**Hand-over after the visit to a country-furniture chain**

Their customers buy pine beds for old houses and ask for a matching wardrobe. They need a free-standing pine wardrobe with doors, in a traditional style, not a plain box. One person's clothes go in, some folded and some hung. Expect 2,000 a year. It sells in the middle of their price range, so cost counts, but so does the look.

**Room and delivery**
- At most 1,150 mm wide, 650 mm deep and 2,000 mm high with the doors shut, over everything that sticks out.
- At most 600 mm of floor in front for the doors to swing.
- It travels flat up narrow stairs: no packed piece over 1,850 by 600 mm. Two buyers put it together with household tools.
- At most 60 kg assembled, without clothes.

**Inside**
- Hanging clothes: 1,100 mm clear drop, on hangers 450 mm wide.
- Above them, a place for hats up to 120 mm high.
- Folded clothes: four levels, for stacks 350 mm deep and 250 mm high.
- 15 kg on each level and on the hat place, and 20 kg hanging.

**Use**
- Doors open at least 90 degrees, stay shut by themselves and need no more than 50 N to open.
- A 20 kg child may hang on the edge of an open door. The door must not break, and the wardrobe must not fall over.
- It must be possible to fix it to the wall above a skirting board 25 mm thick and 100 mm high.
- Heated bedrooms, 35 to 65 % relative humidity over the year. Doors must not jam and boards must not split.
- No screw heads or caps on the outside of the cabinet's front and sides, door furniture excepted.

**Design reasoning**

**Stacking up the height and depth**

The hanging side sets the size. I put the floor's upper face 127 mm above the ground and the rail's axis at 1,380. The rail is 30 mm tall, so 1,380 - 15 - 127 = 1,238 mm hangs free. Hooks get 74 mm above the rail, then comes the hat shelf, with its upper face at 1,485. A header across the front starts at 1,630, so a hat has 145 mm to pass under it.

The carton limits the height before the room does. At the full 2,000 mm, with the same feet and arch, the sides would be 2,000 - 45 - 75 = 1,880 mm long, too long to pack. At 1,800 mm they are 1,680.

In depth, the sides measure 539 mm. The rail lies 254 mm in front of the backs and further than that from the doors, so a hanger may be 508 mm wide.

A divider on the centre line gives two bays 478 mm wide. The left one has three shelves, and the floor makes the fourth level. The divider stops 129 mm behind the front: the shelves start at 142 mm and the doors close on header and floor, so nothing needs it further forward.

**Boards and their joints**

Sides, floor, top, divider and shelves are edge-glued pine, 16 mm thick, about 4.2 m² in all. With 22 mm boards the wardrobe would gain 4.2 × 0.006 × 500 = 12.6 kg and reach 70 kg. A 12 mm high cam still fits in 16 mm.

Screws through the sides would be the cheapest corner joint, but their heads would show. I use eight cams with bolts, set in the underside of the floor and the upper face of the top, with 8 by 30 mm beech dowels for the shear. Crowns and plinths are fixed from inside or behind.

One back would be 1,000 mm wide, too wide for the carton. Two painted 3 mm MDF backs, 500 mm each, meet on the divider's rear edge, where eight screws with washers clamp both. Nails hold the other edges, and the backs keep the carcass square.

A shelf rests on four bought supports with pegs. With 150 N spread over it, it bends 5 × 150 × 458³ / (384 × 10,000 × 134,800) = 0.14 mm. The rail is 30 by 15 mm oval steel tube with a 1 mm wall. Even with 200 N in the middle it bends only about 0.3 mm.

The floor is the softer place. Half the load of four shelves and the rail comes down the divider: 400 N, or about 480 N with the wood. Alone, between feet 904 mm apart, the floor would sag 480 × 904³ / (48 × 10,000 × 184,000) = 4 mm, and the clothes on it add to that. The steel weights under it, near the rear feet, add 0.3 mm. The top, the backs and the plinth's batten help. A fifth foot would cure it, but would rock on an old floor, so I leave it out and test the sag, with the load left on, because pine creeps. The floor's catches have only (13 - 6) / 2 = 3.5 mm to sink before their poles start to leave the strikes. If they sink further, the floor needs a second batten, on edge behind the first.

**Doors in wood that moves**

One door across the front would sweep nearly a metre of floor. Two doors, 492 mm wide, reach about 500 mm in front of the sides.

A solid slab is the simple door. Pine dried to 9 % moisture rises to about 12 % in the damp season, and at 0.3 % per 1 % it swells 0.9 % across the grain. From hinge to free edge that is about 4 mm a door, and the gap between the doors is 3 mm. With a frame, only the stiles' width counts: about 1 mm a door.

So each door has 66 by 18 mm stiles and rails around two loose panels. The panels are 379 mm wide in 384 mm between groove bottoms, and swell 3.4 mm. The top rails rise 45 mm towards the middle, and the front crown repeats that rise.

The child sets the frame joints. 196 N on the free stile, 426 mm from the hinge stile's middle, gives 84 Nm over six joints, or 14 Nm each. Each joint has a stub tenon and two 8 by 40 mm dowels, 26 mm apart. If the dowels took it all, each would pull 14 / 0.026 = 540 N on about 365 mm² of glue in the stile, 1.5 MPa.

Butt hinges would need exact fitting by the buyer. I choose three bought concealed hinges a door, which adjust after hanging. Their 35 mm cups leave 3.9 mm of wood at the stile's edge and 5.5 mm in front. The links meet at 105 degrees.

Two magnetic catches hold each door, one at floor and one at header, so that the long door lies flat. At 1.5 kg each they hold 29 N. The hinges' springs add perhaps 5 N. A pair of 3 kg catches would already need 59 N.

**Standing up**

The child's weight acts about 0.5 m in front of the front feet: about 100 Nm. I estimate that the empty wardrobe resists about 115 Nm with its doors shut, and less with them open. That is no margin, so it must be anchored. Two slotted steel angles on the top slide out 25 mm and reach 33 mm behind the sides. Their slots run in the direction of pull, so friction under the washers holds first. If it slips, the wardrobe moves forward until the screws reach the slots' ends.

Not every buyer will drill the wall. Both doors open cost about 24 Nm, and the 115 - 24 = 91 Nm left would not hold the child's 100. So two steel bars, 248 by 60 by 30 mm and together 7 kg, are screwed under the floor beside the rear feet, 0.48 m behind the front feet's edge. They add 7 × 9.81 × 0.48 = 33 Nm, which makes 124 Nm. The plinths reach lower than the bars and hide them.

**Making it at 2,000 a year**

This volume suits a router, stock cutters and drilling jigs. Boards are sawn or routed and bored, with stock drill sizes and blind holes that stop short of the far face. Crowns and plinths get a quarter round with a 3 mm step, cut with a round-over cutter. Door grooves run out at the ends, so a disc cutter makes them in one pass. The front feet are turned, and the rear ones, hardly seen, are sawn square blocks. All pine is varnished. The weights are sawn from 60 by 30 mm flat steel, drilled, deburred and painted black. Hinges, catches, drop handles, rail holders, shelf supports, cams, angles, dowels, screws and nails are bought.

Sides, floor, top and divider are laid so that all swell in depth together. The side mouldings cross the sides' grain, so each has one round hole and two slots in the side. From the hole to the far slot the side swells 319 × 0.009 = 2.9 mm, and the slot gives the screw (12 - 4) / 2 = 4 mm each way.

**Order of assembly**

The factory glues up the doors and joins the front plinth to its batten. At home the plinth goes under the floor, then the divider and top follow. The sides, with their mouldings already on, close round the header, and the cams are turned. Front crown, feet, steel weights, backs and wall angles come next, then rail, shelves and catches. Doors come last: open, they stand nearly 20 mm inside the opening, and the shelves have only 1 mm to spare at each end.

**Check against the brief**

- Size: met. 1,040 mm wide, 1,800 high, and 583 deep from handle to wall angle, or 608 with the angles slid right out.
- Floor in front: met, about 500 mm.
- Packed pieces: met. The longest is 1,680 mm, the widest 539.
- Mass: to be weighed. I calculate 57.3 kg, with the 7 kg of steel weights. About 45 kg of that is pine, taken at 475 kg/m³, and if it comes 6 % heavier, the 2.7 kg left is gone. At the 500 kg/m³ I used for thicker boards, the wardrobe already weighs about 59.6 kg, and only 0.4 kg is left. Pine is often denser than that, so it must be bought by density, or the shelves and door panels made lighter.
- Hanging: met, 1,238 mm of drop and 508 mm for hangers.
- Hats: met, 145 mm under the header and 132 mm under the door catch.
- Folded clothes: met. Shelves are 395 mm deep. The tightest level, the top one, has 290 mm under the header and 277 mm under the door catch.
- Loads: to be tested, above all the sag of the floor.
- Opening angle: met, 105 degrees. Staying shut and the pull: about 35 N estimated, to be tested.
- Child on the door: to be tested, both anchored and unanchored. Unanchored and with both doors open, the wardrobe resists 115 - 24 + 33 = 124 Nm against 100 by calculation.
- Skirting: met, 33 mm of reach.
- Humidity: met by calculation for door gap, panels and moulding slots.
- Hidden fixings: met. All screws in the carcass and its mouldings go in from inside, behind, above or below.
- Home assembly: to be tested with two buyers. The carcass dowels are glued, so it does not come apart again for a move.
- Cost: not costed. Parts and labour have to be priced at 2,000 a year, and the chain asked what its middle price is.

Please don't put the wardrobe on sale before it has stayed upright, free of the wall, with its steel weights on, both doors open at 90 degrees and 20 kg hung on the free edge of one.

design.py (build123d, millimetres) builds the pieces and their assembly, and ends with product, the parts list, where each made piece names the folder of its shop programs. Its other words: bodies: what moves as one, the first standing still; joins: how the copies of a body hold; joints: a tree, each at 0 in the pose drawn; holds_by: the pair that keeps a setting, or hand, or load; stops: copies that meet at the end of a range; loops: pins that close a linkage; order: each copy with the way it comes from, and how far; show: about six seconds of the product at work; carries: the load of its use; yearly: how many are made in a year; spec: the ratings, loads, sizes and flows of such a product; turn: leaves its place by turning. Part 1 of 2:

FILE: design.py
"""Flat-pack pine wardrobe: two arched frame-and-panel doors, four shelves and a hanging rail."""
import cmath
import math

from build123d import *


# Carcass. The sides' front edges lie on y = 0; heights are above the ground.
WIDTH, DEPTH, HEIGHT = 1040, 560, 1800
T = 16  # edge-glued pine boards
EASE = 1.5  # radius on their long edges
TRIM_T = 18  # crowns and plinths
BACK_T = 3
RISE = 45  # of the arches in crown and doors
INNER = WIDTH / 2 - TRIM_T - T  # centre line to a side's inner face
CASE_D = DEPTH - TRIM_T - BACK_T
CASE_Z0, CASE_Z1 = 75, HEIGHT - RISE  # ends of the sides
FLOOR_Z = 127  # upper face
TOP_Z = 1700  # upper face
JOINT_Z = (FLOOR_Z - T / 2, TOP_Z - T / 2)
HEADER_Z = 1630  # lower edge
DIVIDER_D = 410
SHELF_D, SHELF_Y = 395, 142
SHELF_L = INNER - T / 2 - 2
LEFT, RIGHT = HANDS = -1, 1
SHELF_Z = {LEFT: (560, 950, 1340), RIGHT: (1485,)}  # upper faces of the linen shelves and the hat shelf
BACK_W, BACK_H, BACK_GAP = 500, TOP_Z - FLOOR_Z + T, 0.5
RAIL_W, RAIL_H, RAIL_WALL = 15, 30, 1  # standard 30 x 15 oval wardrobe tube
RAIL_Y, RAIL_Z, RAIL_L = 285, 1380, INNER - T / 2 - 5

# Mouldings and feet
CROWN_H, CROWN_R, PLINTH_H, PLINTH_R = 70, 8, 45, 10
LEDGE = 3  # step beside the quarter round
CROWN_ARCH = (-385, -205, 0.5)  # foot and head of the rise, and the share of it that is hollow
BATTEN_L, BATTEN_W, BATTEN_T = 800, 45, 18  # behind the front plinth, between the feet
FOOT_H = FLOOR_Z - T
FOOT_X, BUN_Y = 452, 48
BUN_D, BUN_RING_D, BUN_NECK_D = 96, 83, 66
BELLY_R, COVE_R, QUIRK_R = 28, 32, 3  # of the bun's outline; the belly is widest at its own radius above the ground
BLOCK, BLOCK_Y = 44, 500  # rear foot
WEIGHT_L, WEIGHT_W, WEIGHT_T = 248, 60, 30  # flat steel under the floor, beside the rear feet, against tipping
WEIGHT_X, WEIGHT_Y = 300, 490
FOOT_DOWEL_OFF = (-11, 11)  # on a foot's diagonal, each side of the screw

# Doors, from the lower end of the hinge edge, on the back face
OPEN = {LEFT: 103, RIGHT: 95}
OVERLAY, DOOR_GAP, DOOR_BACK = 7.5, 3, 2.5  # shut: over the side's edge, between the doors, behind them
DOOR_W, DOOR_H, DOOR_T, DOOR_Z = INNER + OVERLAY - DOOR_GAP / 2, 1524, 18, 124
DOOR_ARCH = (80, 290, 0.64)
FRAME, FRAME_R = 66, 4  # width of stiles and rails; radius on their front edges
FRAME_CUTTER = 8  # pilot of the cutter that leaves the stopped ends of that radius
MIDDLE = (DOOR_H + RISE) / 2  # middle rail and handle
GROOVE_W, GROOVE_D = 6, 12
TENON_T, TENON_L = 5.8, 11.5
RAIL_DOWELS, RAIL_DOWEL_L, RAIL_DOWEL_IN = 26, 40, 21  # two through each tenon: apart, long, into the stile
PANEL_T, PANEL_EDGE_T = 11, 5.5
PANEL_ROOM = 2.5  # in the groove, each side, for the wood to move
MARGIN, FIELD_R, FIELD_BEVEL = 24, 8, 5  # round the raised field
OPENING_W = DOOR_W - 2 * FRAME
LOWER_H, UPPER_H = MIDDLE - 1.5 * FRAME, DOOR_H - MIDDLE - 1.5 * FRAME
UPPER_Z = MIDDLE + FRAME / 2

# Fastenings
HANDLE_PILOT, STRIKE_PILOT, CATCH_PILOT, HINGE_PILOT = (1.6, 14), (2, 11), (2, 13), (2.3, 13)  # drill and depth
TRIM_PILOT, BOARD_PILOT, DIVIDER_PILOT, FOOT_PILOT = (2.6, 14.5), (2.6, 13), (2.6, 26), (3.5, 34)
CASE_SCREW, FOOT_SCREW = 4, 5  # diameters
CLEAR = 0.5  # added to a screw for its through hole
WASHER_D, WASHER_T = 16, 1.2  # under the heads in slots and on the backs' seam
DOWEL_D, DOWEL_L, DOWEL_IN = 8, 30, 10  # DOWEL_IN goes into a board's face, the rest into an edge
DOWEL_Y, CAM_Y = (78, 270, 462), (110, 430)  # in floor and top
HEADER_DOWEL_Z = (1654, 1718)
GLUE_ROOM = 0.1  # on a dowel's hole
FACE_HOLE, EDGE_HOLE = (DOWEL_D + GLUE_ROOM, DOWEL_IN + 1), (DOWEL_D + GLUE_ROOM, DOWEL_L - DOWEL_IN + 1)
SIDE_DOWELS = [(y, z) for z in JOINT_Z for y in DOWEL_Y] + [(T / 2, z) for z in HEADER_DOWEL_Z]
CAM_D, CAM_H, CAM_BACK = 15, 12, 34  # standard 15 mm cam for a 34 mm bolt
CAM_TURN = 80  # where the cam first bears on the bolt's head; it is turned on from there until the joint is tight
BOLT_HOLE, BOLT_IN, BOLT_WAY = 5, 11, 8
DIVIDER_SCREW_Y = (166, 502)
LOWER_DOWEL_Y, UPPER_DOWEL_Y = (198, 438), (198, 406)  # uneven, so that the divider fits one way only
TRIM_Y, TRIM_SLOT = (110, CASE_D / 2, CASE_D - 110), (12, 4.8)  # one hole, then two slots that let the side move
PLINTH_SCREW_Z, CROWN_SCREW_Z = 91, 1725
CROWN_SCREWS = [(-430, CROWN_SCREW_Z), (-150, 1743), (150, 1743), (430, CROWN_SCREW_Z)]
FOOT_SCREWS = [(hand * FOOT_X, y) for y in (BUN_Y, BLOCK_Y) for hand in HANDS]
FOOT_DOWELS = [(x + off, y + off) for x, y in FOOT_SCREWS for off in FOOT_DOWEL_OFF]
BATTEN_DOWEL_X, BATTEN_Z = (-360, -120, 120, 360), FOOT_H - BATTEN_T / 2
BATTEN_SCREWS = [(x, 14) for x in range(-380, 381, 190)]  # up into the floor
WEIGHT_PITCH, WEIGHT_BORE = 180, (9, 3)  # between the two screws of a weight; the bore sinks their heads
WEIGHT_SCREWS = [(hand * WEIGHT_X + way * WEIGHT_PITCH / 2, WEIGHT_Y) for hand in HANDS for way in HANDS]
BACK_ROWS, NAIL_COLUMNS, NAIL_X = 10, 4, 30  # round the edge of each back; first nail from the seam
BACK_Z = [JOINT_Z[0] + k * (JOINT_Z[1] - JOINT_Z[0]) / (BACK_ROWS - 1) for k in range(BACK_ROWS)]
SEAM_Z, SEAM_NOTCH = BACK_Z[1:-1], 4.8  # screws in the middle of the divider's edge, half in each back
BRACKET_L, BRACKET_H, BRACKET_W, BRACKET_T = 80, 60, 20, 2  # anti-tip angles on the top
BRACKET_SCREWS, BRACKET_SLIDE = (25, 45), 25  # from the corner; how far the angle slides out over a skirting board
BRACKET_X, WALL_Y = 300, CASE_D + BACK_T + 5
PIN_D, PIN_IN, PIN_INSET = 5, 8, 37  # standard 5 mm shelf support
PIN_DROP = T + 4.5  # from a shelf's upper face to the pins' axes
PEG_D, PEG_H, PEG_OUT, PEG_HOLE = 4, 3.5, 10, (5, 5)  # on the support's ledge, in a hole under the shelf
PIN_Y = (SHELF_Y + PIN_INSET, SHELF_Y + SHELF_D - PIN_INSET)

# Fittings
HINGE_Z = (223, 903, 1583)
HINGE_OPEN = 105  # where the links meet
CUP_D, CUP_DEPTH, CUP_EDGE = 35, 11.5, 4  # standard 35 mm hinge cup; its rim from the door's edge
CUP_SCREWS, CUP_SCREW_OFF, CUP_PLAY = 48, 6, 0.2  # standard 48 mm drilling pattern; the bore's oversize
CUP_MIDDLE = CUP_EDGE + CUP_D / 2 - OVERLAY  # from the side's inner face
FLANGE_L, FLANGE_W, FLANGE_T, FLANGE_Z, COVER_T = 63, 21, 2, CUP_MIDDLE + 9, 0.6
PLATE_Y, PLATE_SCREWS, PLATE_T, PLATE_SHIFT = 37, 32, 3, 2  # system 32 mounting plate; slots set the door up or down, in or out
ARM_W, ARM_H, ARM_END = 16, 19, 70
SADDLE_X, SADDLE_H, ARM_SCREW_X = 24, 15, 46  # on the plate; the screw clamps the arm to it
LINK_W, LINK_T, LINK_PLAY, LINK_PIN, LINK_EYE = 13, 2, 0.4, 2.5, 4.4
# Outer and inner link, shut: pin in the arm, pin in the cup (behind the door's back, from the side's inner face) and bow
LINKS = {"outer": ((-8, 26), (-6, 9), 1.7), "inner": ((12, 21.5), (-1.5, 2), 5.6)}
CATCH_X, CATCH_H, CATCH_EAR, CATCH_SCREWS = DOOR_GAP / 2 + FRAME / 2, 13, 3, 35
STRIKE_T, STRIKE_SCREWS = 1.2, 31
CATCH_Y = STRIKE_T - DOOR_BACK  # the poles' faces
CATCH_SLOT_Y = T / 2 - CATCH_Y  # in the middle of the header's edge, so that the header fits either way round
CATCH_HOLES = [(hand * CATCH_X + way * CATCH_SCREWS / 2, T / 2) for hand in HANDS for way in HANDS]
STRIKE_Z = (FLOOR_Z + CATCH_H / 2, HEADER_Z - CATCH_H / 2)
HOLDER_T, HOLDER_SCREW_Z = 2, (-4, 21)  # from the rail's axis
HANDLE_T, HANDLE_SCREWS, POST_Z, POST_OUT = 2, 64, 20, 11
DROP_SWING = [-9, 192]  # the loop meets the door below the post, and again above it

X, Y, Z = Vector(1, 0, 0), Vector(0, 1, 0), Vector(0, 0, 1)
LOW, MID, HIGH = Align.MIN, Align.CENTER, Align.MAX


def facing(way, points):
    """Places on a face that looks along way."""
    return [Plane(point, z_dir=way).location for point in points]


def pair(pitch):
    return -pitch / 2, pitch / 2


def drill(way, points, d, depth):
    with Locations(facing(way, points)):
        Hole(d / 2, depth)


def countersink(way, points, screw):
    with Locations(facing(way, points)):
        CounterSinkHole((screw + CLEAR) / 2, screw, T, counter_sink_angle=90)


def handed(part, hand):
    """A piece of the left door, or its mirror image for the right one."""
    return part if hand == LEFT else mirror(part, Plane.YZ)


def arch(x0, x1, z, foot, head, hollow):
    """An edge that runs level at z, rises in two arcs and runs level again."""
    with BuildLine() as line:
        low = Line((x0, z), (foot, z))
        sweep_in = TangentArc(low @ 1, (foot + hollow * (head - foot), z + hollow * RISE), tangent=low % 1)
        sweep_out = TangentArc(sweep_in @ 1, (head, z + RISE), tangent=sweep_in % 1)
        Line(sweep_out @ 1, (x1, z + RISE))
    return line.wire()


def under(edge, z):
    """The face from z up to an edge."""
    with BuildSketch() as face:
        with BuildLine():
            add(edge)
            Polyline(edge @ 0, ((edge @ 0).X, z), ((edge @ 1).X, z), edge @ 1)
        make_face()
    return face.sketch


def crown_edge(z, end=WIDTH / 2):
    half = arch(-end, 0, z, *CROWN_ARCH)
    return Wire([*half.edges(), *mirror(half, Plane.YZ).edges()])


def door_edge(z, past=0):
    """The arch of a top rail, from the middle of the opening and past the stiles' inner edges."""
    foot, head, hollow = DOOR_ARCH
    return arch(-OPENING_W / 2 - past, OPENING_W / 2 + past, z, foot - DOOR_W / 2, head - DOOR_W / 2, hollow)


def make_side(hand):
    """Origin: lower front corner of the inner face."""
    inward = -hand * X
    with BuildPart() as side:
        Box(T, CASE_D, CASE_Z1 - CASE_Z0, align=(LOW if hand == RIGHT else HIGH, LOW, LOW))
        fillet(side.edges().filter_by(Axis.Z), EASE)
        with Locations((0, 0, -CASE_Z0)):
            drill(inward, [(0, y, z) for y, z in SIDE_DOWELS], *FACE_HOLE)
            drill(inward, [(0, y, z) for y in CAM_Y for z in JOINT_Z], BOLT_HOLE, BOLT_IN + 1)
            drill(inward, [(0, y, z - PIN_DROP) for y in PIN_Y for z in SHELF_Z[hand]], PIN_D, PIN_IN + 2)
            drill(inward, [(0, PLATE_Y, z + dz) for z in HINGE_Z for dz in pair(PLATE_SCREWS)], *HINGE_PILOT)
            drill(inward, [(0, TRIM_Y[0], z) for z in (PLINTH_SCREW_Z, CROWN_SCREW_Z)], CASE_SCREW + CLEAR, T)
            if hand == RIGHT:
                drill(inward, [(0, RAIL_Y, RAIL_Z + dz) for dz in HOLDER_SCREW_Z], *HINGE_PILOT)
        with BuildSketch(Plane.YZ):
            with Locations([(y, z - CASE_Z0) for y in TRIM_Y[1:] for z in (PLINTH_SCREW_Z, CROWN_SCREW_Z)]):
                SlotOverall(*TRIM_SLOT)
        extrude(amount=T, both=True, mode=Mode.SUBTRACT)
    return side.part


def cross_panel(front, outside, divider_dowels):
    """Floor or top, with its joints to sides and divider. Origin: mid-thickness, on the centre line at y = 0."""
    with BuildPart() as panel:
        with Locations((0, front)):
            Box(2 * INNER, CASE_D - front, T, align=(MID, LOW, MID))
        for hand in HANDS:
            drill(outside, [Vector(hand * (INNER - CAM_BACK), y) + outside * T / 2 for y in CAM_Y], CAM_D, CAM_H + 0.5)
            drill(hand * X, [(hand * INNER, y, 0) for y in CAM_Y], BOLT_WAY, CAM_BACK - 3)
            drill(hand * X, [(hand * INNER, y, 0) for y in DOWEL_Y], *EDGE_HOLE)
        countersink(outside, [y * Y + outside * T / 2 for y in DIVIDER_SCREW_Y], CASE_SCREW)
        drill(-outside, [y * Y - outside * T / 2 for y in divider_dowels], *FACE_HOLE)
    return panel.part


def make_top():
    with BuildPart() as top:
        add(cross_panel(T, Z, UPPER_DOWEL_Y))
        drill(Z, [(hand * BRACKET_X, WALL_Y - y, T / 2) for hand in HANDS for y in BRACKET_SCREWS], *BOARD_PILOT)
    return top.part


def make_floor():
    with BuildPart() as floor:
        add(cross_panel(0, -Z, LOWER_DOWEL_Y))
        drill(-Z, [(x, y, -T / 2) for x, y in BATTEN_SCREWS + WEIGHT_SCREWS], *BOARD_PILOT)
        countersink(Z, [(x, y, T / 2) for x, y in FOOT_SCREWS], FOOT_SCREW)
        drill(-Z, [(x, y, -T / 2) for x, y in FOOT_DOWELS], *FACE_HOLE)
        drill(Z, [(x, y, T / 2) for x, y in CATCH_HOLES], *CATCH_PILOT)
    return floor.part


def make_divider():
    """Origin: middle of the lower end's rear edge."""
    height = TOP_Z - T - FLOOR_Z
    with BuildPart() as divider:
        Box(T, DIVIDER_D, height, align=(MID, HIGH, LOW))
        fillet(divider.edges().filter_by(Axis.Z), EASE)
        with Locations((0, -CASE_D, -FLOOR_Z)):
            for way, z, dowels in (-Z, FLOOR_Z, LOWER_DOWEL_Y), (Z, TOP_Z - T, UPPER_DOWEL_Y):
                drill(way, [(0, y, z) for y in dowels], *EDGE_HOLE)
                drill(way, [(0, y, z) for y in DIVIDER_SCREW_Y], *DIVIDER_PILOT)
            drill(Y, [(0, CASE_D, z) for z in SEAM_Z], *DIVIDER_PILOT)
            for hand in HANDS:
                drill(hand * X, [(hand * T / 2, y, z - PIN_DROP) for y in PIN_Y for z in SHELF_Z[hand]], PIN_D, PIN_IN + 2)
            drill(X, [(T / 2, RAIL_Y, RAIL_Z + dz) for dz in HOLDER_SCREW_Z], *HINGE_PILOT)
    return divider.part


def make_header():
    """Origin: middle of the lower front edge."""
    with BuildPart() as header:
        Box(2 * INNER, T, CASE_Z1 - HEADER_Z, align=(MID, LOW, LOW))
        fillet(header.edges().filter_by(Axis.X), EASE)
        drill(-Z, [(x, y, 0) for x, y in CATCH_HOLES], *CATCH_PILOT)
        with Locations((0, 0, -HEADER_Z)):
            for hand in HANDS:
                drill(hand * X, [(hand * INNER, T / 2, z) for z in HEADER_DOWEL_Z], *EDGE_HOLE)
            drill(Y, [(x, T, z) for x, z in CROWN_SCREWS], CASE_SCREW + CLEAR, T)
    return header.part


def make_front_crown():
    """Origin: on the back face, in the middle, level with the ends' lower edge."""
    with BuildPart() as crown:
        with BuildSketch(Plane.XZ):  # the quarter round, which returns at both ends
            add(under(crown_edge(CROWN_H / 2, WIDTH / 2 - LEDGE), 0))
            add(under(crown_edge(0, WIDTH / 2), -1), mode=Mode.SUBTRACT)
        extrude(amount=TRIM_T - LEDGE)
        lower = crown.faces().filter_by(lambda f: f.normal_at().Z < -0.5).edges()
        fillet([e for e in lower if abs(e.center().X) > WIDTH / 2 - LEDGE - 0.1 or e.center().Y < LEDGE - TRIM_T + 0.1], CROWN_R)
        with BuildSketch(Plane.XZ):
            add(under(crown_edge(CROWN_H), 0))
            add(offset(under(crown_edge(0), -CROWN_H), CROWN_R, kind=Kind.INTERSECTION, mode=Mode.PRIVATE), mode=Mode.SUBTRACT)
        extrude(amount=TRIM_T)
        drill(Y, [(x, 0, z - CASE_Z1 + CROWN_H) for x, z in CROWN_SCREWS], *TRIM_PILOT)
    return crown.part


def moulding(length, height, radius, ends):
    """A strip along x, its back on y = 0, with a stepped quarter round on top that may return at the ends."""
    with BuildPart() as strip:
        Box(length - 2 * LEDGE * ends, TRIM_T - LEDGE, height, align=(MID, HIGH, LOW))
        fillet(strip.edges().group_by(Axis.Z)[-1].sort_by(Axis.Y)[:3 if ends else 1], radius)
        Box(length, TRIM_T, height - radius, align=(MID, HIGH, LOW))
    return strip.part


def make_side_crown():
    with BuildPart() as crown:  # modelled upside down, like a plinth
        add(moulding(CASE_D, CROWN_H, CROWN_R, False))
        drill(Y, [(y - CASE_D / 2, 0, CASE_Z1 - CROWN_SCREW_Z) for y in TRIM_Y], *TRIM_PILOT)
    return crown.part


def make_side_plinth():
    with BuildPart() as plinth:
        add(moulding(CASE_D, PLINTH_H, PLINTH_R, False))
        drill(Y, [(y - CASE_D / 2, 0, PLINTH_SCREW_Z - CASE_Z0) for y in TRIM_Y], *TRIM_PILOT)
    return plinth.part


def make_front_plinth():
    with BuildPart() as plinth:
        add(moulding(WIDTH, PLINTH_H, PLINTH_R, True))
        drill(Y, [(x, 0, BATTEN_Z - CASE_Z0) for x in BATTEN_DOWEL_X], *FACE_HOLE)
    return plinth.part


def make_plinth_batten():
    """Dowelled to the front plinth in the factory, and screwed under the floor. Origin: middle of the front edge."""
    with BuildPart() as batten:
        Box(BATTEN_L, BATTEN_W, BATTEN_T, align=(MID, LOW, MID))
        drill(-Y, [(x, 0, 0) for x in BATTEN_DOWEL_X], *EDGE_HOLE)
        drill(-Z, [(x, y, -BATTEN_T / 2) for x, y in BATTEN_SCREWS], CASE_SCREW + CLEAR, BATTEN_T)
    return batten.part


def bun_outline():
    """Radius and height, from the sole to the top of the neck."""
    ring, belly, neck = BUN_RING_D / 2, BUN_D / 2, BUN_NECK_D / 2
    turn = math.degrees(math.acos(1 - (belly - neck) / (BELLY_R + COVE_R)))
    with BuildLine() as line:
        below = JernArc((belly, BELLY_R), (0, -1), BELLY_R, -45)
        ThreePointArc(below @ 1, (ring, 4), (ring - 2, 0))
        above = JernArc((belly, BELLY_R), (0, 1), BELLY_R, turn)
        cove = JernArc(above @ 1, above % 1, COVE_R, -turn)
        Line(cove @ 1, (neck, FOOT_H))  # inside the plinth
        fillet(line.vertices().sort_by(Axis.Y)[1], QUIRK_R)
    return line.wire()


def make_bun_foot():
    with BuildPart() as foot:
        with BuildSketch(Plane.XZ):
            with BuildLine():
                add(bun_outline())
                Polyline((BUN_RING_D / 2 - 2, 0), (0, 0), (0, FOOT_H), (BUN_NECK_D / 2, FOOT_H))
            make_face()
        revolve(axis=Axis.Z)
        drill(Z, [(0, 0, FOOT_H)], *FOOT_PILOT)
        drill(Z, [(off, off, FOOT_H) for off in FOOT_DOWEL_OFF], *EDGE_HOLE)
    return foot.part


def make_rear_foot():
    with BuildPart() as foot:
        Box(BLOCK, BLOCK, FOOT_H, align=(MID, MID, LOW))
        fillet(foot.edges().filter_by(Axis.Z), EASE)
        drill(Z, [(0, 0, FOOT_H)], *FOOT_PILOT)
        drill(Z, [(off, off, FOOT_H) for off in FOOT_DOWEL_OFF], *EDGE_HOLE)
    return foot.part


def make_steel_weight():
    """Origin: middle of the upper face, which lies against the floor."""
    heads = [(way * WEIGHT_PITCH / 2, 0, -WEIGHT_T) for way in HANDS]
    with BuildPart() as weight:
        Box(WEIGHT_L, WEIGHT_W, WEIGHT_T, align=(MID, MID, HIGH))
        drill(-Z, heads, CASE_SCREW + CLEAR, WEIGHT_T)
        drill(-Z, heads, *WEIGHT_BORE)
    return weight.part


def make_shelf():
    with BuildPart() as shelf:
        Box(SHELF_L, SHELF_D, T, align=(MID, LOW, HIGH))
        fillet(shelf.edges().filter_by(Axis.X), EASE)
        drill(-Z, [(x, y - SHELF_Y, -T) for x in pair(INNER - T / 2 - 2 * PEG_OUT) for y in PIN_Y], *PEG_HOLE)
    return shelf.part


def make_back():
    """Origin: on the seam, at half height; turned end for end, it is the left back."""
    with BuildPart() as back:
        with Locations((BACK_GAP / 2, 0)):
            Box(BACK_W, BACK_T, BACK_H, align=(LOW, LOW, MID))
        drill(Y, [(0, BACK_T, z - FOOT_H - BACK_H / 2) for z in SEAM_Z], SEAM_NOTCH, BACK_T)
    return back.part


def make_hanging_rail():
    with BuildPart() as rail:
        with BuildSketch(Plane.YZ):
            SlotOverall(RAIL_H, RAIL_W, rotation=90)
            SlotOverall(RAIL_H - 2 * RAIL_WALL, RAIL_W - 2 * RAIL_WALL, rotation=90, mode=Mode.SUBTRACT)
        extrude(amount=RAIL_L / 2, both=True)
    return rail.part


def stile_stops(length):
    """Where the round on a stile's inner edge begins and ends, beside each panel."""
    inset = FRAME_CUTTER / 2
    return [(FRAME + inset, FRAME + LOWER_H - inset), (UPPER_Z + inset, length - FRAME - inset)]


def rail_dowels(length):
    """Heights of the dowels of bottom, middle and top rail in a stile."""
    return [z + dz for z in (FRAME / 2, MIDDLE, length - FRAME / 2) for dz in pair(RAIL_DOWELS)]

def stopped_round(z0, z1):
    """What the round-over cutter takes off a stile's inner edge from z0 to z1."""
    pilot = FRAME_CUTTER / 2
    with BuildPart() as cut:
        for z in z0, z1:
            with BuildSketch(Plane((FRAME + pilot, -DOOR_T, z))) as section:
                Rectangle(pilot + FRAME_R, FRAME_R, align=(HIGH, LOW))
                with Locations((-pilot - FRAME_R, FRAME_R)):
                    Circle(FRAME_R, mode=Mode.SUBTRACT)
            revolve(axis=Axis((FRAME + pilot, 0, z), Y))
        extrude(Pos(FRAME + pilot, -DOOR_T, z0) * section.sketch_local, z1 - z0, dir=Z)
    return cut.part


def stile(length):
    """Origin: lower end of the outer edge, on the back face; the grooved edge lies toward +x."""
    with BuildPart() as bar:
        Box(FRAME, DOOR_T, length, align=(LOW, HIGH, LOW))
        fillet(bar.edges().group_by(Axis.Y)[0].sort_by(Axis.X)[:3], FRAME_R)
        with Locations((FRAME, -DOOR_T / 2)):
            Box(GROOVE_D, GROOVE_W, length, align=(HIGH, MID, LOW), mode=Mode.SUBTRACT)
        for ends in stile_stops(length):
            add(stopped_round(*ends), mode=Mode.SUBTRACT)
        drill(X, [(FRAME, -DOOR_T / 2, z) for z in rail_dowels(length)], DOWEL_D + GLUE_ROOM, RAIL_DOWEL_IN + 1)
    return bar.part


def make_hinge_stile(hand):
    middle = CUP_EDGE + CUP_D / 2
    with BuildPart() as bar:
        add(stile(DOOR_H))
        drill(Y, [(middle, 0, z - DOOR_Z) for z in HINGE_Z], CUP_D + CUP_PLAY, CUP_DEPTH + 1)
        drill(Y, [(middle + CUP_SCREW_OFF, 0, z - DOOR_Z + dz) for z in HINGE_Z for dz in pair(CUP_SCREWS)], *HINGE_PILOT)
    return handed(bar.part, hand)

def make_free_stile(hand):
    with BuildPart() as bar:
        add(stile(DOOR_H + RISE))
        drill(Y, [(FRAME / 2 + dx, 0, z - DOOR_Z) for z in STRIKE_Z for dx in pair(STRIKE_SCREWS)], *STRIKE_PILOT)
        drill(-Y, [(FRAME / 2, -DOOR_T, MIDDLE + dz) for dz in pair(HANDLE_SCREWS)], *HANDLE_PILOT)
    return handed(bar.part, -hand)


def door_rail(edge, grooved):
    """A rail whose edges are edge(z, past), grooved below (-1) or above (1). Origin: middle of the lower edge, on the back."""
    middle = Plane.XZ.offset(DOOR_T / 2)
    with BuildPart() as rail:
        with BuildSketch(Plane.XZ):
            add(under(edge(FRAME), 0))
            add(under(edge(0), -1), mode=Mode.SUBTRACT)
        extrude(amount=DOOR_T)
        fillet([e for e in rail.edges().group_by(Axis.Y)[0] if abs(e.center().X) < OPENING_W / 2 - 1], FRAME_R)
        with BuildSketch(middle):  # tenons
            add(under(edge(FRAME, TENON_L), 0))
            add(under(edge(0, TENON_L), -1), mode=Mode.SUBTRACT)
        extrude(amount=TENON_T / 2, both=True)
        with BuildSketch(middle):
            if -1 in grooved:
                add(offset(under(edge(0), -FRAME), GROOVE_D, kind=Kind.INTERSECTION, mode=Mode.PRIVATE))
            if 1 in grooved:
                with Locations((0, FRAME)):
                    Rectangle(DOOR_W, 2 * GROOVE_D)
        extrude(amount=GROOVE_W / 2, both=True, mode=Mode.SUBTRACT)
        for way, end in (-X, edge(FRAME / 2) @ 0), (X, edge(FRAME / 2) @ 1):
            drill(way, [(end.X, -DOOR_T / 2, end.Y + dz) for dz in pair(RAIL_DOWELS)], DOWEL_D + GLUE_ROOM, RAIL_DOWEL_L - RAIL_DOWEL_IN + 1)
    return rail.part


def level_edge(z, past=0):
    return Wire([Edge.make_line((-OPENING_W / 2 - past, z), (OPENING_W / 2 + past, z))])


def make_top_rail(hand):
    return handed(door_rail(door_edge, [-1]), hand)


def make_middle_rail():
    return door_rail(level_edge, [-1, 1])


def make_bottom_rail():
    return door_rail(level_edge, [1])


def field(edge):
    """The raised field's outline in an opening whose upper edge is edge."""
    with BuildSketch() as face:
        add(offset(under(edge, 0), -MARGIN, kind=Kind.INTERSECTION, mode=Mode.PRIVATE))
        corners = face.vertices().group_by(Axis.X)
        fillet(corners[0] + corners[-1], FIELD_R)
    return face.sketch


def door_panel(edge):
    """Edge-glued boards. Origin: on the back face, at the middle of the opening's lower edge."""
    with BuildPart() as panel:
        with BuildSketch(Plane.XZ):
            add(offset(under(edge, -PANEL_ROOM), GROOVE_D - PANEL_ROOM, kind=Kind.INTERSECTION, mode=Mode.PRIVATE))
        extrude(amount=PANEL_EDGE_T)
        with BuildSketch(Plane.XZ):
            add(field(edge))
        extrude(amount=PANEL_T)
        chamfer(panel.edges().group_by(Axis.Y)[0], FIELD_BEVEL)
    return panel.part


def make_upper_panel(hand):
    return handed(door_panel(door_edge(UPPER_H)), hand)


def make_lower_panel():
    return door_panel(level_edge(LOWER_H))


# Bought parts

def make_hinge_plate():
    """All parts of a hinge are drawn shut. Origin: on the side's inner face, level with the door's back; x runs into the wardrobe."""
    with BuildPart() as plate:
        with BuildSketch(), Locations((PLATE_Y + DOOR_BACK, 0)):
            RectangleRounded(18, 54, 3)
            with Locations([(0, y) for y in pair(PLATE_SCREWS)]):
                SlotCenterToCenter(2 * PLATE_SHIFT, 3.8, rotation=90, mode=Mode.SUBTRACT)
        extrude(amount=PLATE_T)
        with Locations((SADDLE_X, 0)):
            Box(38, LINK_W, SADDLE_H, align=(LOW, MID, LOW))
        drill(Z, [(ARM_SCREW_X, 0, SADDLE_H)], 4, 10)  # M4
    return plate.part


def make_hinge_arm():
    """Slides onto the saddle from the front. The closing spring lies inside it."""
    (x0, z0), (x1, z1), r = LINKS["outer"][0], LINKS["inner"][0], LINK_PIN
    with BuildPart() as arm:
        with BuildSketch(Plane.XZ):
            Polygon((x0, z0 - r), (0, z0 - r), (x1, z1 - r), (20, 5), (ARM_END, 5), (ARM_END, ARM_H), (30, ARM_H), (x1 + 4, z0 + r), (x0, z0 + r), align=None)
            with Locations((x0, z0)):
                Circle(r)
        extrude(amount=ARM_W / 2, both=True)
        with Locations((x1 + 4, 0)):  # fork for the links
            Box(30, LINK_W + LINK_PLAY, 30, align=(HIGH, MID, LOW), mode=Mode.SUBTRACT)
        with Locations((SADDLE_X - PLATE_SHIFT, 0)):
            Box(ARM_END, LINK_W + 0.1, SADDLE_H, align=(LOW, MID, LOW), mode=Mode.SUBTRACT)
        with BuildSketch(), Locations((ARM_SCREW_X, 0)):
            SlotCenterToCenter(2 * PLATE_SHIFT, 4.3)
        extrude(amount=ARM_H, mode=Mode.SUBTRACT)
        with Locations((34, 0, ARM_H)):  # screw that sets the gap between the doors
            Cylinder(3.5, 1.6)
            Box(5, 1, 1.6, mode=Mode.SUBTRACT)
        with BuildSketch(Plane.XZ), Locations([link[0] for link in LINKS.values()]):
            Circle(LINK_PIN / 2)
        extrude(amount=ARM_W / 2, both=True)
    return arm.part


def make_hinge_link(name):
    in_arm, in_cup, bow = LINKS[name]
    with BuildPart() as link:
        with BuildSketch(Plane.XZ):
            with BuildLine():
                SagittaArc(in_arm, in_cup, -bow)
            trace(line_width=LINK_T)
            with Locations(in_arm, in_cup):
                Circle(LINK_EYE / 2)
                Circle(LINK_PIN / 2 + 0.03, mode=Mode.SUBTRACT)
        extrude(amount=LINK_W / 2, both=True)
    return link.part


def cup_flange():
    with BuildPart() as flange:
        with BuildSketch(Plane.YZ), Locations((0, CUP_MIDDLE)):
            Circle(CUP_D / 2 + 1)
        extrude(amount=0.8)
        with BuildSketch(Plane.YZ), Locations((0, FLANGE_Z)):
            RectangleRounded(FLANGE_L, FLANGE_W, 2)
        extrude(amount=FLANGE_T)
        with Locations([(0, y, FLANGE_Z) for y in pair(FLANGE_L)]):  # undercuts for the cover's barbs
            Box(1.6, 0.8, 10, mode=Mode.SUBTRACT)
    return flange.part


def cup_pocket():
    """Room for the links, and wider room for the arm's nose."""
    with BuildPart() as pocket:
        with Locations((0.7 - CUP_DEPTH, 0, CUP_MIDDLE)):
            Box(CUP_D, LINK_W + LINK_PLAY, 30, align=(LOW, MID, MID))
            Box(CUP_D, ARM_W + 1, 15, align=(LOW, MID, LOW))
        with Locations((-1.5, 0)):  # the rim is lowered under the open links
            Box(CUP_D, LINK_W + LINK_PLAY, 10, align=(LOW, MID, MID))
    return pocket.part


def make_hinge_cup():
    with BuildPart() as cup:
        add(cup_flange())
        with Locations(facing(X, [(0, 0, CUP_MIDDLE)])):
            Cylinder(CUP_D / 2, CUP_DEPTH, align=(MID, MID, HIGH))
        with Locations(facing(X, [(FLANGE_T, y, CUP_MIDDLE + CUP_SCREW_OFF) for y in pair(CUP_SCREWS)])):
            CounterSinkHole(2, 3.5, counter_sink_angle=90)
        add(cup_pocket(), mode=Mode.SUBTRACT)
        with BuildSketch(Plane.XZ), Locations([link[1] for link in LINKS.values()]):
            Circle(LINK_PIN / 2)
        extrude(amount=ARM_W / 2, both=True)
    return cup.part


def make_cup_cover():
    """Snaps over the flange and hides its screws."""
    with BuildPart() as cover:
        with BuildSketch(Plane.YZ), Locations((0, FLANGE_Z)):
            RectangleRounded(FLANGE_L + 2 * COVER_T, FLANGE_W + 2 * COVER_T, 2 + COVER_T)
        extrude(amount=FLANGE_T + COVER_T)
        fillet(cover.edges().group_by(Axis.X)[-1], 1)
        add([cup_flange(), cup_pocket()], mode=Mode.SUBTRACT)
    return cover.part


def make_catch_housing():
    """Origin: on the seat, under the middle of the poles' faces."""
    with BuildPart() as housing:
        with Locations((0, 0.8)):
            Box(46, 14.2, CATCH_EAR, align=(MID, LOW, LOW))
            fillet(housing.edges().filter_by(Axis.Z), 3)
            Box(28, 14.2, CATCH_H, align=(MID, LOW, LOW))
        fillet(housing.edges().filter_by(Axis.Y).group_by(Axis.Z)[-1], 1)
        with BuildSketch(), Locations([(x, CATCH_SLOT_Y) for x in pair(CATCH_SCREWS)]):
            SlotOverall(6, 3.5, rotation=90)
        extrude(amount=CATCH_EAR, mode=Mode.SUBTRACT)
        with Locations((0, 0, CATCH_H / 2)):
            Box(24.4, 8.8, 6.4, align=(MID, LOW, MID), mode=Mode.SUBTRACT)
    return housing.part


def make_catch_magnet():
    with BuildPart() as magnet, Locations((0, 0, CATCH_H / 2)):
        Box(24, 8, 6, align=(MID, LOW, MID))
        Box(24, 2, 4, align=(MID, LOW, MID), mode=Mode.SUBTRACT)  # the ferrite lies back between its poles
    return magnet.part


def make_strike():
    with BuildPart() as strike:
        with BuildSketch(Plane.XZ), Locations((0, CATCH_H / 2)):
            SlotOverall(42, 13)
        extrude(amount=STRIKE_T)
        with Locations(facing(Y, [(x, 0, CATCH_H / 2) for x in pair(STRIKE_SCREWS)])):
            CounterSinkHole(1.7, 2.7, counter_sink_angle=90)
    return strike.part


def make_handle_plate():
    """Back plate with pointed ends, and the post that the drop hangs from."""
    with BuildPart() as plate:
        with BuildSketch(Plane.XZ):
            Ellipse(12, 27)
            with Locations([(0, z) for z in pair(HANDLE_SCREWS - 8)]):
                Ellipse(8, 10)
            with Locations([(0, z) for z in pair(76)]):
                Ellipse(3.5, 7)
        extrude(amount=HANDLE_T)
        with Locations(facing(-Y, [(0, 0, POST_Z)])):
            Cylinder(5, POST_OUT + 4.5, align=(MID, MID, LOW))
        fillet(plate.edges().group_by(Axis.Y)[0], 3)
        drill(X, [(0, -POST_OUT, POST_Z)], 3.3, 6)
        with Locations(facing(-Y, [(0, -HANDLE_T, z) for z in pair(HANDLE_SCREWS)])):
            CounterSinkHole(1.4, 2.5, counter_sink_angle=90)
    return plate.part


def make_handle_drop():
    """A pointed loop that hangs from its pivot, the x axis."""
    with BuildPart() as drop:
        with BuildSketch(Plane.XZ):
            with Locations((0, -19)):
                Ellipse(13, 19)
            with Locations((0, -3.5)):
                RectangleRounded(17, 11, 2)
            with Locations((0, -38)):
                Ellipse(3, 6)
            with Locations((0, -19)):
                Ellipse(9.5, 15, mode=Mode.SUBTRACT)
            Rectangle(10.6, 20, mode=Mode.SUBTRACT)
        extrude(amount=1.75, both=True)
        Cylinder(1.5, 12, rotation=(0, 90, 0))
    return drop.part


def make_rail_holder():
    """Origin: on the seat, at the rail's axis; the cradle is open toward +z."""
    with BuildPart() as holder:
        with BuildSketch(Plane.YZ), Locations((0, 5.5)):
            SlotOverall(45, RAIL_W + 4, rotation=90)
        extrude(amount=HOLDER_T)
        with BuildSketch(Plane.YZ):
            SlotOverall(RAIL_H + 4, RAIL_W + 4, rotation=90)
            with Locations((0, 0.15)):
                SlotOverall(RAIL_H + 0.3, RAIL_W + 0.3, rotation=90, mode=Mode.SUBTRACT)
            with Locations((0, 6)):
                Rectangle(RAIL_H, RAIL_H, align=(MID, LOW), mode=Mode.SUBTRACT)
        extrude(amount=11)
        with Locations(facing(X, [(HOLDER_T, 0, z) for z in HOLDER_SCREW_Z])):
            CounterSinkHole(2, 3.5, counter_sink_angle=90)
    return holder.part


def make_wall_bracket():
    """Origin: the outer corner; the upright leg is screwed to the wall."""
    with BuildPart() as bracket:
        Box(BRACKET_W, BRACKET_L, BRACKET_T, align=(MID, HIGH, LOW))
        Box(BRACKET_W, BRACKET_T, BRACKET_H, align=(MID, HIGH, LOW))
        fillet(bracket.edges().filter_by(Axis.X).sort_by_distance((0, 0, 0))[0], 2 * BRACKET_T)
        fillet(bracket.edges().filter_by(Axis.X).sort_by_distance((0, -BRACKET_T, BRACKET_T))[0], BRACKET_T)
        with BuildSketch():
            near, far = BRACKET_SCREWS[0], BRACKET_SCREWS[1] + BRACKET_SLIDE
            SlotCenterPoint((0, -(near + far) / 2), (0, -far), CASE_SCREW + CLEAR)
        extrude(amount=BRACKET_T, mode=Mode.SUBTRACT)
        drill(-Y, [(0, -BRACKET_T, BRACKET_H - BRACKET_W / 2)], 5.5, BRACKET_T)
    return bracket.part


def turned(*outline):
    """A round part from its (radius, z) outline."""
    with BuildPart() as part:
        with BuildSketch(Plane.XZ):
            Polygon((0, outline[0][1]), *outline, (0, outline[-1][1]), align=None)
        revolve(axis=Axis.Z)
    return part.part


def make_screw(d, length, pan=False):
    """Wood screw with a cross recess, countersunk unless pan."""
    head = [(d / 2, 0), (d, 0), (d, 0.4 * d), (0.6 * d, 0.7 * d)] if pan else [(d / 2, -d / 2), (d, 0)]
    with BuildPart() as screw:
        add(turned((0.15, -length), (d / 2, 1.2 * d - length), *head))
        with Locations((0, 0, head[-1][1])), PolarLocations(0, 2, angular_range=180):
            Box(d, d / 5, 0.7 * d, mode=Mode.SUBTRACT)
    return screw.part


def make_arm_screw():
    """M4 x 10 with a pan head."""
    with BuildPart() as screw:
        add(turned((2, -10), (2, 0), (4, 0), (4, 1.8), (2.5, 3.1)))
        with Locations((0, 0, 3.1)), PolarLocations(0, 2, angular_range=180):
            Box(4.4, 0.8, 4, mode=Mode.SUBTRACT)
    return screw.part


def make_cam():
    """The face lies on z = 0 and the mouth looks along +x."""
    with BuildPart() as cam:
        Cylinder(CAM_D / 2, CAM_H, align=(MID, MID, HIGH))
        with Locations((1.1, 0, -3)):  # off-centre track that draws the bolt's head in
            Cylinder(5, CAM_H, align=(MID, MID, HIGH), mode=Mode.SUBTRACT)
        with BuildSketch(Plane.XZ), Locations((0.45 * CAM_D, -T / 2)):
            Rectangle(CAM_D / 2, 4.6)
        revolve(axis=Axis.Z, revolution_arc=200, mode=Mode.SUBTRACT)  # slot for the bolt's neck
        with Locations((0, 0, -4.3)):  # mouth, open below
            Box(CAM_D, 7.4, CAM_H, align=(LOW, MID, HIGH), mode=Mode.SUBTRACT)
        with PolarLocations(0, 2, angular_range=180):
            Box(7.5, 1.3, 4.4, mode=Mode.SUBTRACT)
    return cam.part


def make_cam_bolt():
    """Wood thread, collar, shank, neck and head."""
    return turned((2.3, -BOLT_IN), (3.1, 2 - BOLT_IN), (3.1, 0), (3.75, 0), (3.75, 1.5), (3, 1.5), (3, 24.9), (2, 25.9),
                  (2, 29.9), (3.4, 30.4), (3.4, 31.6), (2.6, 32.4))


def make_washer():
    with BuildPart() as washer:
        Cylinder(WASHER_D / 2, WASHER_T, align=(MID, MID, LOW))
        Hole(2.15)
    return washer.part


def make_dowel(length):
    r, half = DOWEL_D / 2, length / 2
    with BuildPart() as dowel:
        add(turned((r - 1, -half), (r, 1 - half), (r, half - 1), (r - 1, half)))
        with PolarLocations(r, 16, start_angle=180 / 16):  # glue flutes
            Cylinder(0.4, length, mode=Mode.SUBTRACT)
    return dowel.part


def make_shelf_pin():
    """Pin along -z, with a ribbed ledge and its peg toward +y."""
    ledge = PIN_DROP - T
    with BuildPart() as pin:
        with BuildSketch(Plane.YZ):
            Polygon((ledge, 0), (ledge, 14), (ledge - 2, 14), (ledge - 2, 2), (ledge - 12, 2), (ledge - 12, 0), align=None)
        extrude(amount=5, both=True)
        fillet(pin.edges().filter_by(Axis.Z).group_by(Axis.Y)[0], 4)
        with BuildSketch(Plane.YZ):
            Polygon((ledge - 2, 2), (ledge - 2, 12), (ledge - 11, 2), align=None)
        extrude(amount=1, both=True)
        add(turned((PIN_D / 2 - 0.5, -PIN_IN), (PIN_D / 2, 0.5 - PIN_IN), (PIN_D / 2, 0)))
        with Locations(facing(Y, [(0, ledge, PEG_OUT)])):
            Cylinder(PEG_D / 2, PEG_H, align=(MID, MID, LOW))
    return pin.part


def make_nail():
    return turned((0.1, -24.4), (0.7, -22.2), (0.7, 0), (1.6, 0.2), (1.6, 0.6))


# Where the pieces stand

def linkage(angle):
    """How the cup and each link of a hinge have moved when the door stands open by angle: (place, degrees) of each."""
    (a, c), (b, d) = [(complex(*in_arm), complex(*in_cup)) for in_arm, in_cup, _ in LINKS.values()]
    turn, outer, inner = cmath.rect(1, math.radians(angle)), abs(c - a), abs(d - b)
    span = b - a + turn * (c - d)
    lean = math.acos((outer ** 2 + abs(span) ** 2 - inner ** 2) / (2 * outer * abs(span)))  # triangle of both links
    shift = a + cmath.rect(outer, cmath.phase(span) - lean) - turn * c

    def moved(pin, to, by):
        degrees = math.degrees(cmath.phase(by))
        return Pos(to.real, 0, to.imag) * Rot(Y=-degrees) * Pos(-pin.real, 0, -pin.imag), degrees

    return {"cup": moved(0j, shift, turn), "outer": moved(a, a, (shift + turn * c - a) / (c - a)), "inner": moved(b, b, (shift + turn * d - b) / (d - b))}


ARMS = {hand: [Plane((hand * INNER, -DOOR_BACK, z), Y, -hand * X).location for z in HINGE_Z] for hand in HANDS}
HINGES = ARMS[LEFT] + ARMS[RIGHT]
OPENED = {name: [arm * linkage(OPEN[hand])[name][0] for hand in HANDS for arm in ARMS[hand]] for name in ("cup", *LINKS)}
SWING = {hand: ARMS[hand][0] * linkage(OPEN[hand])["cup"][0] * ARMS[hand][0].inverse() for hand in HANDS}


def on_door(hand, across, z, out=0):
    """A place on an open door: across from the hinge edge, z above its lower edge, out from its back."""
    return SWING[hand] * Pos(hand * (INNER + OVERLAY - across), -DOOR_BACK - out, DOOR_Z + z)


def on_sides(points, proud=0):
    """Places (y, z) on the inner face of the left side, then of the right."""
    return [p for hand in HANDS for p in facing(-hand * X, [(hand * (INNER - proud), y, z) for y, z in points])]


def on_walls(hand, points, proud=0):
    """Places (y, z) on both walls of a bay, y up."""
    return [Plane((hand * x, y, z), way * Y, way * X).location for way, x in ((hand, T / 2 + proud), (-hand, INNER - proud)) for y, z in points]


def nails(hand):
    """Along the upper, lower and outer edges of one back."""
    xs = [NAIL_X + i * (INNER + T / 2 - NAIL_X) / (NAIL_COLUMNS - 1) for i in range(NAIL_COLUMNS)]
    points = [(x, z) for x in xs for z in JOINT_Z] + [(xs[-1], z) for z in SEAM_Z]
    return facing(Y, [(hand * x, CASE_D + BACK_T, z) for x, z in points])


def door_dowels(hand):
    """In the hinge stile, then in the free stile."""
    return [on_door(hand, across, z, DOOR_T / 2) * Rot(Y=way * 90)
            for across, length, way in ((FRAME, DOOR_H, -hand), (DOOR_W - FRAME, DOOR_H + RISE, hand)) for z in rail_dowels(length)]


CAM_JOINTS = [(y, z, way) for z, way in zip(JOINT_Z, (-Z, Z)) for y in CAM_Y]
TRIM_SCREWS = [(y, z) for y in TRIM_Y for z in (PLINTH_SCREW_Z, CROWN_SCREW_Z)]
HANDLES = [on_door(hand, DOOR_W - FRAME / 2, MIDDLE, DOOR_T) for hand in HANDS]
DROPS = [handle * Pos(0, -POST_OUT, POST_Z) for handle in HANDLES]
CATCHES = [Pos(hand * CATCH_X, CATCH_Y, z) * Rot(Y=turn) for hand in HANDS for z, turn in ((FLOOR_Z, 0), (HEADER_Z, 180))]
STRIKES = [SWING[hand] * catch for hand, catch in zip((LEFT, LEFT, RIGHT, RIGHT), CATCHES)]
BRACKETS = [Pos(hand * BRACKET_X, WALL_Y, TOP_Z) for hand in HANDS]

PLACES = {  # of the small parts, each with its z axis against the way that it is driven
    "Side dowel": on_sides(SIDE_DOWELS),
    "Divider dowel": facing(Z, [(0, y, FLOOR_Z) for y in LOWER_DOWEL_Y]) + facing(-Z, [(0, y, TOP_Z - T) for y in UPPER_DOWEL_Y]),
    "Foot dowel": facing(-Z, [(x, y, FOOT_H) for x, y in FOOT_DOWELS]),
    "Plinth dowel": facing(Y, [(x, 0, BATTEN_Z) for x in BATTEN_DOWEL_X]),
    "Door dowel": door_dowels(LEFT) + door_dowels(RIGHT),
    "Cam bolt": on_sides([(y, z) for y, z, way in CAM_JOINTS]),
    "Cam": [Plane(Vector(hand * (INNER - CAM_BACK), y, z) + way * T / 2, hand * X, way).location * Rot(Z=-CAM_TURN) for hand in HANDS for y, z, way in CAM_JOINTS],
    "Divider screw": facing(-Z, [(0, y, FOOT_H) for y in DIVIDER_SCREW_Y]) + facing(Z, [(0, y, TOP_Z) for y in DIVIDER_SCREW_Y]),
    "Foot screw": facing(Z, [(x, y, FLOOR_Z) for x, y in FOOT_SCREWS]),
    "Batten screw": facing(-Z, [(x, y, FOOT_H - BATTEN_T) for x, y in BATTEN_SCREWS]),
    "Weight screw": facing(-Z, [(x, y, FOOT_H - WEIGHT_T + WEIGHT_BORE[1]) for x, y in WEIGHT_SCREWS]),
    "Moulding washer": on_sides(TRIM_SCREWS),
    "Moulding screw": on_sides(TRIM_SCREWS, WASHER_T) + facing(Y, [(x, T, z) for x, z in CROWN_SCREWS]),
    "Seam washer": facing(Y, [(0, CASE_D + BACK_T, z) for z in SEAM_Z]),
    "Seam screw": facing(Y, [(0, CASE_D + BACK_T + WASHER_T, z) for z in SEAM_Z]),
    "Nail": nails(LEFT) + nails(RIGHT),
    "Shelf pin": [p for hand in HANDS for z in SHELF_Z[hand] for p in on_walls(hand, [(y, z - PIN_DROP) for y in PIN_Y])],
    "Holder screw": on_walls(RIGHT, [(RAIL_Y, RAIL_Z + dz) for dz in HOLDER_SCREW_Z], HOLDER_T),
    "Bracket washer": [bracket * Pos(0, -y, BRACKET_T) for bracket in BRACKETS for y in BRACKET_SCREWS],
    "Bracket screw": [bracket * Pos(0, -y, BRACKET_T + WASHER_T) for bracket in BRACKETS for y in BRACKET_SCREWS],
    "Catch screw": [catch * Pos(x, CATCH_SLOT_Y, CATCH_EAR) for catch in CATCHES for x in pair(CATCH_SCREWS)],
    "Plate screw": [arm * Pos(PLATE_Y + DOOR_BACK, y, PLATE_T) for arm in HINGES for y in pair(PLATE_SCREWS)],
    "Arm screw": [arm * Pos(ARM_SCREW_X, 0, ARM_H) for arm in HINGES],
    "Cup screw": [cup * p for cup in OPENED["cup"] for p in facing(X, [(FLANGE_T, y, CUP_MIDDLE + CUP_SCREW_OFF) for y in pair(CUP_SCREWS)])],
    "Strike screw": [strike * p for strike in STRIKES for p in facing(Y, [(x, 0.3, CATCH_H / 2) for x in pair(STRIKE_SCREWS)])],
    "Handle screw": [handle * p for handle in HANDLES for p in facing(-Y, [(0, -HANDLE_T, z) for z in pair(HANDLE_SCREWS)])],
}


def placed(part, places):
    return [place * part for place in places]


if __name__ == "__main__":
    panel_out = (DOOR_T - PANEL_EDGE_T) / 2
    dowel, washer = make_dowel(DOWEL_L), make_washer()
    seat, door_seat = Pos(Z=DOWEL_L / 2 - DOWEL_IN), Pos(Z=RAIL_DOWEL_L / 2 - RAIL_DOWEL_IN)
    hinge_screw, case_screw = make_screw(3.5, 15), make_screw(CASE_SCREW, 30, pan=True)
    assembly = Compound(children=[
        Pos(0, 0, JOINT_Z[0]) * make_floor(),  # Floor-1
        Pos(0, 0, JOINT_Z[1]) * make_top(),  # Top-1
        Pos(-INNER, 0, CASE_Z0) * make_side(LEFT),  # Left side-1
        Pos(INNER, 0, CASE_Z0) * make_side(RIGHT),  # Right side-1
        Pos(0, CASE_D, FLOOR_Z) * make_divider(),  # Divider-1
        Pos(0, 0, HEADER_Z) * make_header(),  # Header-1
        Pos(0, 0, CASE_Z1 - CROWN_H) * make_front_crown(),  # Front crown-1
        Pos(0, 0, CASE_Z0) * make_front_plinth(),  # Front plinth-1
        Pos(0, 0, BATTEN_Z) * make_plinth_batten(),  # Plinth batten-1
        *placed(make_side_crown(), [Pos(h * (INNER + T), CASE_D / 2, CASE_Z1) * Rot(Z=h * 90) * Rot(Y=180) for h in HANDS]),  # Side crown
        *placed(make_side_plinth(), [Pos(h * (INNER + T), CASE_D / 2, CASE_Z0) * Rot(Z=h * 90) for h in HANDS]),  # Side plinth
        *placed(make_bun_foot(), [Pos(h * FOOT_X, BUN_Y) for h in HANDS]),  # Bun foot
        *placed(make_rear_foot(), [Pos(h * FOOT_X, BLOCK_Y) for h in HANDS]),  # Rear foot
        *placed(make_steel_weight(), [Pos(h * WEIGHT_X, WEIGHT_Y, FOOT_H) for h in HANDS]),  # Steel weight
        *placed(make_back(), [Pos(0, CASE_D, FOOT_H + BACK_H / 2) * Rot(Y=turn) for turn in (180, 0)]),  # Back
        *placed(make_shelf(), [Pos(h * (INNER + T / 2) / 2, SHELF_Y, z) for h in HANDS for z in SHELF_Z[h]]),  # Shelf
        Pos((INNER + T / 2) / 2, RAIL_Y, RAIL_Z) * make_hanging_rail(),  # Hanging rail-1
        on_door(LEFT, 0, 0) * make_hinge_stile(LEFT),  # Left hinge stile-1
        on_door(RIGHT, 0, 0) * make_hinge_stile(RIGHT),  # Right hinge stile-1
        on_door(LEFT, DOOR_W, 0) * make_free_stile(LEFT),  # Left free stile-1
        on_door(RIGHT, DOOR_W, 0) * make_free_stile(RIGHT),  # Right free stile-1
        on_door(LEFT, DOOR_W / 2, DOOR_H - FRAME) * make_top_rail(LEFT),  # Left top rail-1
        on_door(RIGHT, DOOR_W / 2, DOOR_H - FRAME) * make_top_rail(RIGHT),  # Right top rail-1
        *placed(make_middle_rail(), [on_door(h, DOOR_W / 2, UPPER_Z - FRAME) for h in HANDS]),  # Middle rail
        *placed(make_bottom_rail(), [on_door(h, DOOR_W / 2, 0) for h in HANDS]),  # Bottom rail
        on_door(LEFT, DOOR_W / 2, UPPER_Z, panel_out) * make_upper_panel(LEFT),  # Left upper panel-1
        on_door(RIGHT, DOOR_W / 2, UPPER_Z, panel_out) * make_upper_panel(RIGHT),  # Right upper panel-1
        *placed(make_lower_panel(), [on_door(h, DOOR_W / 2, FRAME, panel_out) for h in HANDS]),  # Lower panel
        *placed(make_hinge_plate(), HINGES),  # Hinge plate
        *placed(make_hinge_arm(), HINGES),  # Hinge arm
        *placed(make_hinge_link("outer"), OPENED["outer"]),  # Hinge outer link
        *placed(make_hinge_link("inner"), OPENED["inner"]),  # Hinge inner link
        *placed(make_hinge_cup(), OPENED["cup"]),  # Hinge cup
        *placed(make_cup_cover(), OPENED["cup"]),  # Cup cover
        *placed(make_catch_housing(), CATCHES),  # Catch housing
        *placed(make_catch_magnet(), CATCHES),  # Catch magnet
        *placed(make_strike(), STRIKES),  # Strike
        *placed(make_handle_plate(), HANDLES),  # Handle plate
        *placed(make_handle_drop(), DROPS),  # Handle drop
        *placed(make_rail_holder(), [Pos(T / 2, RAIL_Y, RAIL_Z), Pos(INNER, RAIL_Y, RAIL_Z) * Rot(Z=180)]),  # Rail holder
        *placed(make_wall_bracket(), BRACKETS),  # Wall bracket
        *placed(make_shelf_pin(), PLACES["Shelf pin"]),  # Shelf pin
        *placed(dowel, [p * seat for p in PLACES["Side dowel"]]),  # Side dowel
        *placed(dowel, [p * seat for p in PLACES["Divider dowel"]]),  # Divider dowel
        *placed(dowel, [p * seat for p in PLACES["Foot dowel"]]),  # Foot dowel
        *placed(dowel, [p * seat for p in PLACES["Plinth dowel"]]),  # Plinth dowel
        *placed(make_dowel(RAIL_DOWEL_L), [p * door_seat for p in PLACES["Door dowel"]]),  # Door dowel
        *placed(make_cam_bolt(), PLACES["Cam bolt"]),  # Cam bolt
        *placed(make_cam(), PLACES["Cam"]),  # Cam
        *placed(make_nail(), PLACES["Nail"]),  # Nail
        *placed(make_screw(CASE_SCREW, 40), PLACES["Divider screw"]),  # Divider screw
        *placed(make_screw(FOOT_SCREW, 50), PLACES["Foot screw"]),  # Foot screw
        *placed(washer, PLACES["Moulding washer"]),  # Moulding washer
        *placed(washer, PLACES["Seam washer"]),  # Seam washer
        *placed(washer, PLACES["Bracket washer"]),  # Bracket washer
        *placed(case_screw, PLACES["Moulding screw"]),  # Moulding screw
        *placed(case_screw, PLACES["Batten screw"]),  # Batten screw
        *placed(make_screw(CASE_SCREW, 40, pan=True), PLACES["Weight screw"]),  # Weight screw
        *placed(case_screw, PLACES["Seam screw"]),  # Seam screw
        *placed(make_screw(3, 16, pan=True), PLACES["Catch screw"]),  # Catch screw
        *placed(hinge_screw, PLACES["Holder screw"]),  # Holder screw
        *placed(make_screw(CASE_SCREW, 16, pan=True), PLACES["Bracket screw"]),  # Bracket screw
        *placed(make_screw(3.5, 16, pan=True), PLACES["Plate screw"]),  # Plate screw
        *placed(make_arm_screw(), PLACES["Arm screw"]),  # Arm screw
        *placed(hinge_screw, PLACES["Cup screw"]),  # Cup screw
        *placed(make_screw(3, 12), PLACES["Strike screw"]),  # Strike screw
        *placed(make_screw(2.5, 16), PLACES["Handle screw"]),  # Handle screw
    ])


def copies(name, count, first=1):
    return [f"{name}-{first + k}" for k in range(count)]


def own(name, count, hand):
    """The copies that belong to one hand, of a piece that has count for each."""
    return copies(name, count, 1 + count * (hand == RIGHT))


def way_of(place, axis=Z):
    return [round(v, 6) for v in (place * Pos(axis)).position - place.position]


def put(names, way, travel=60):
    return {"put": [names] if isinstance(names, str) else names, "from": list(way), "travel": travel}


def drive(name, only=None, sense=1, travel=55):
    """Steps that drive small parts home, one step for each direction."""
    ways = {}
    for copy, place in zip(copies(name, len(PLACES[name])), PLACES[name]):
        if only is None or copy in only:
            ways.setdefault(tuple(way_of(place, sense * Z)), []).append(copy)
    return [put(names, way, travel) for way, names in ways.items()]


NAME = {LEFT: "Left", RIGHT: "Right"}
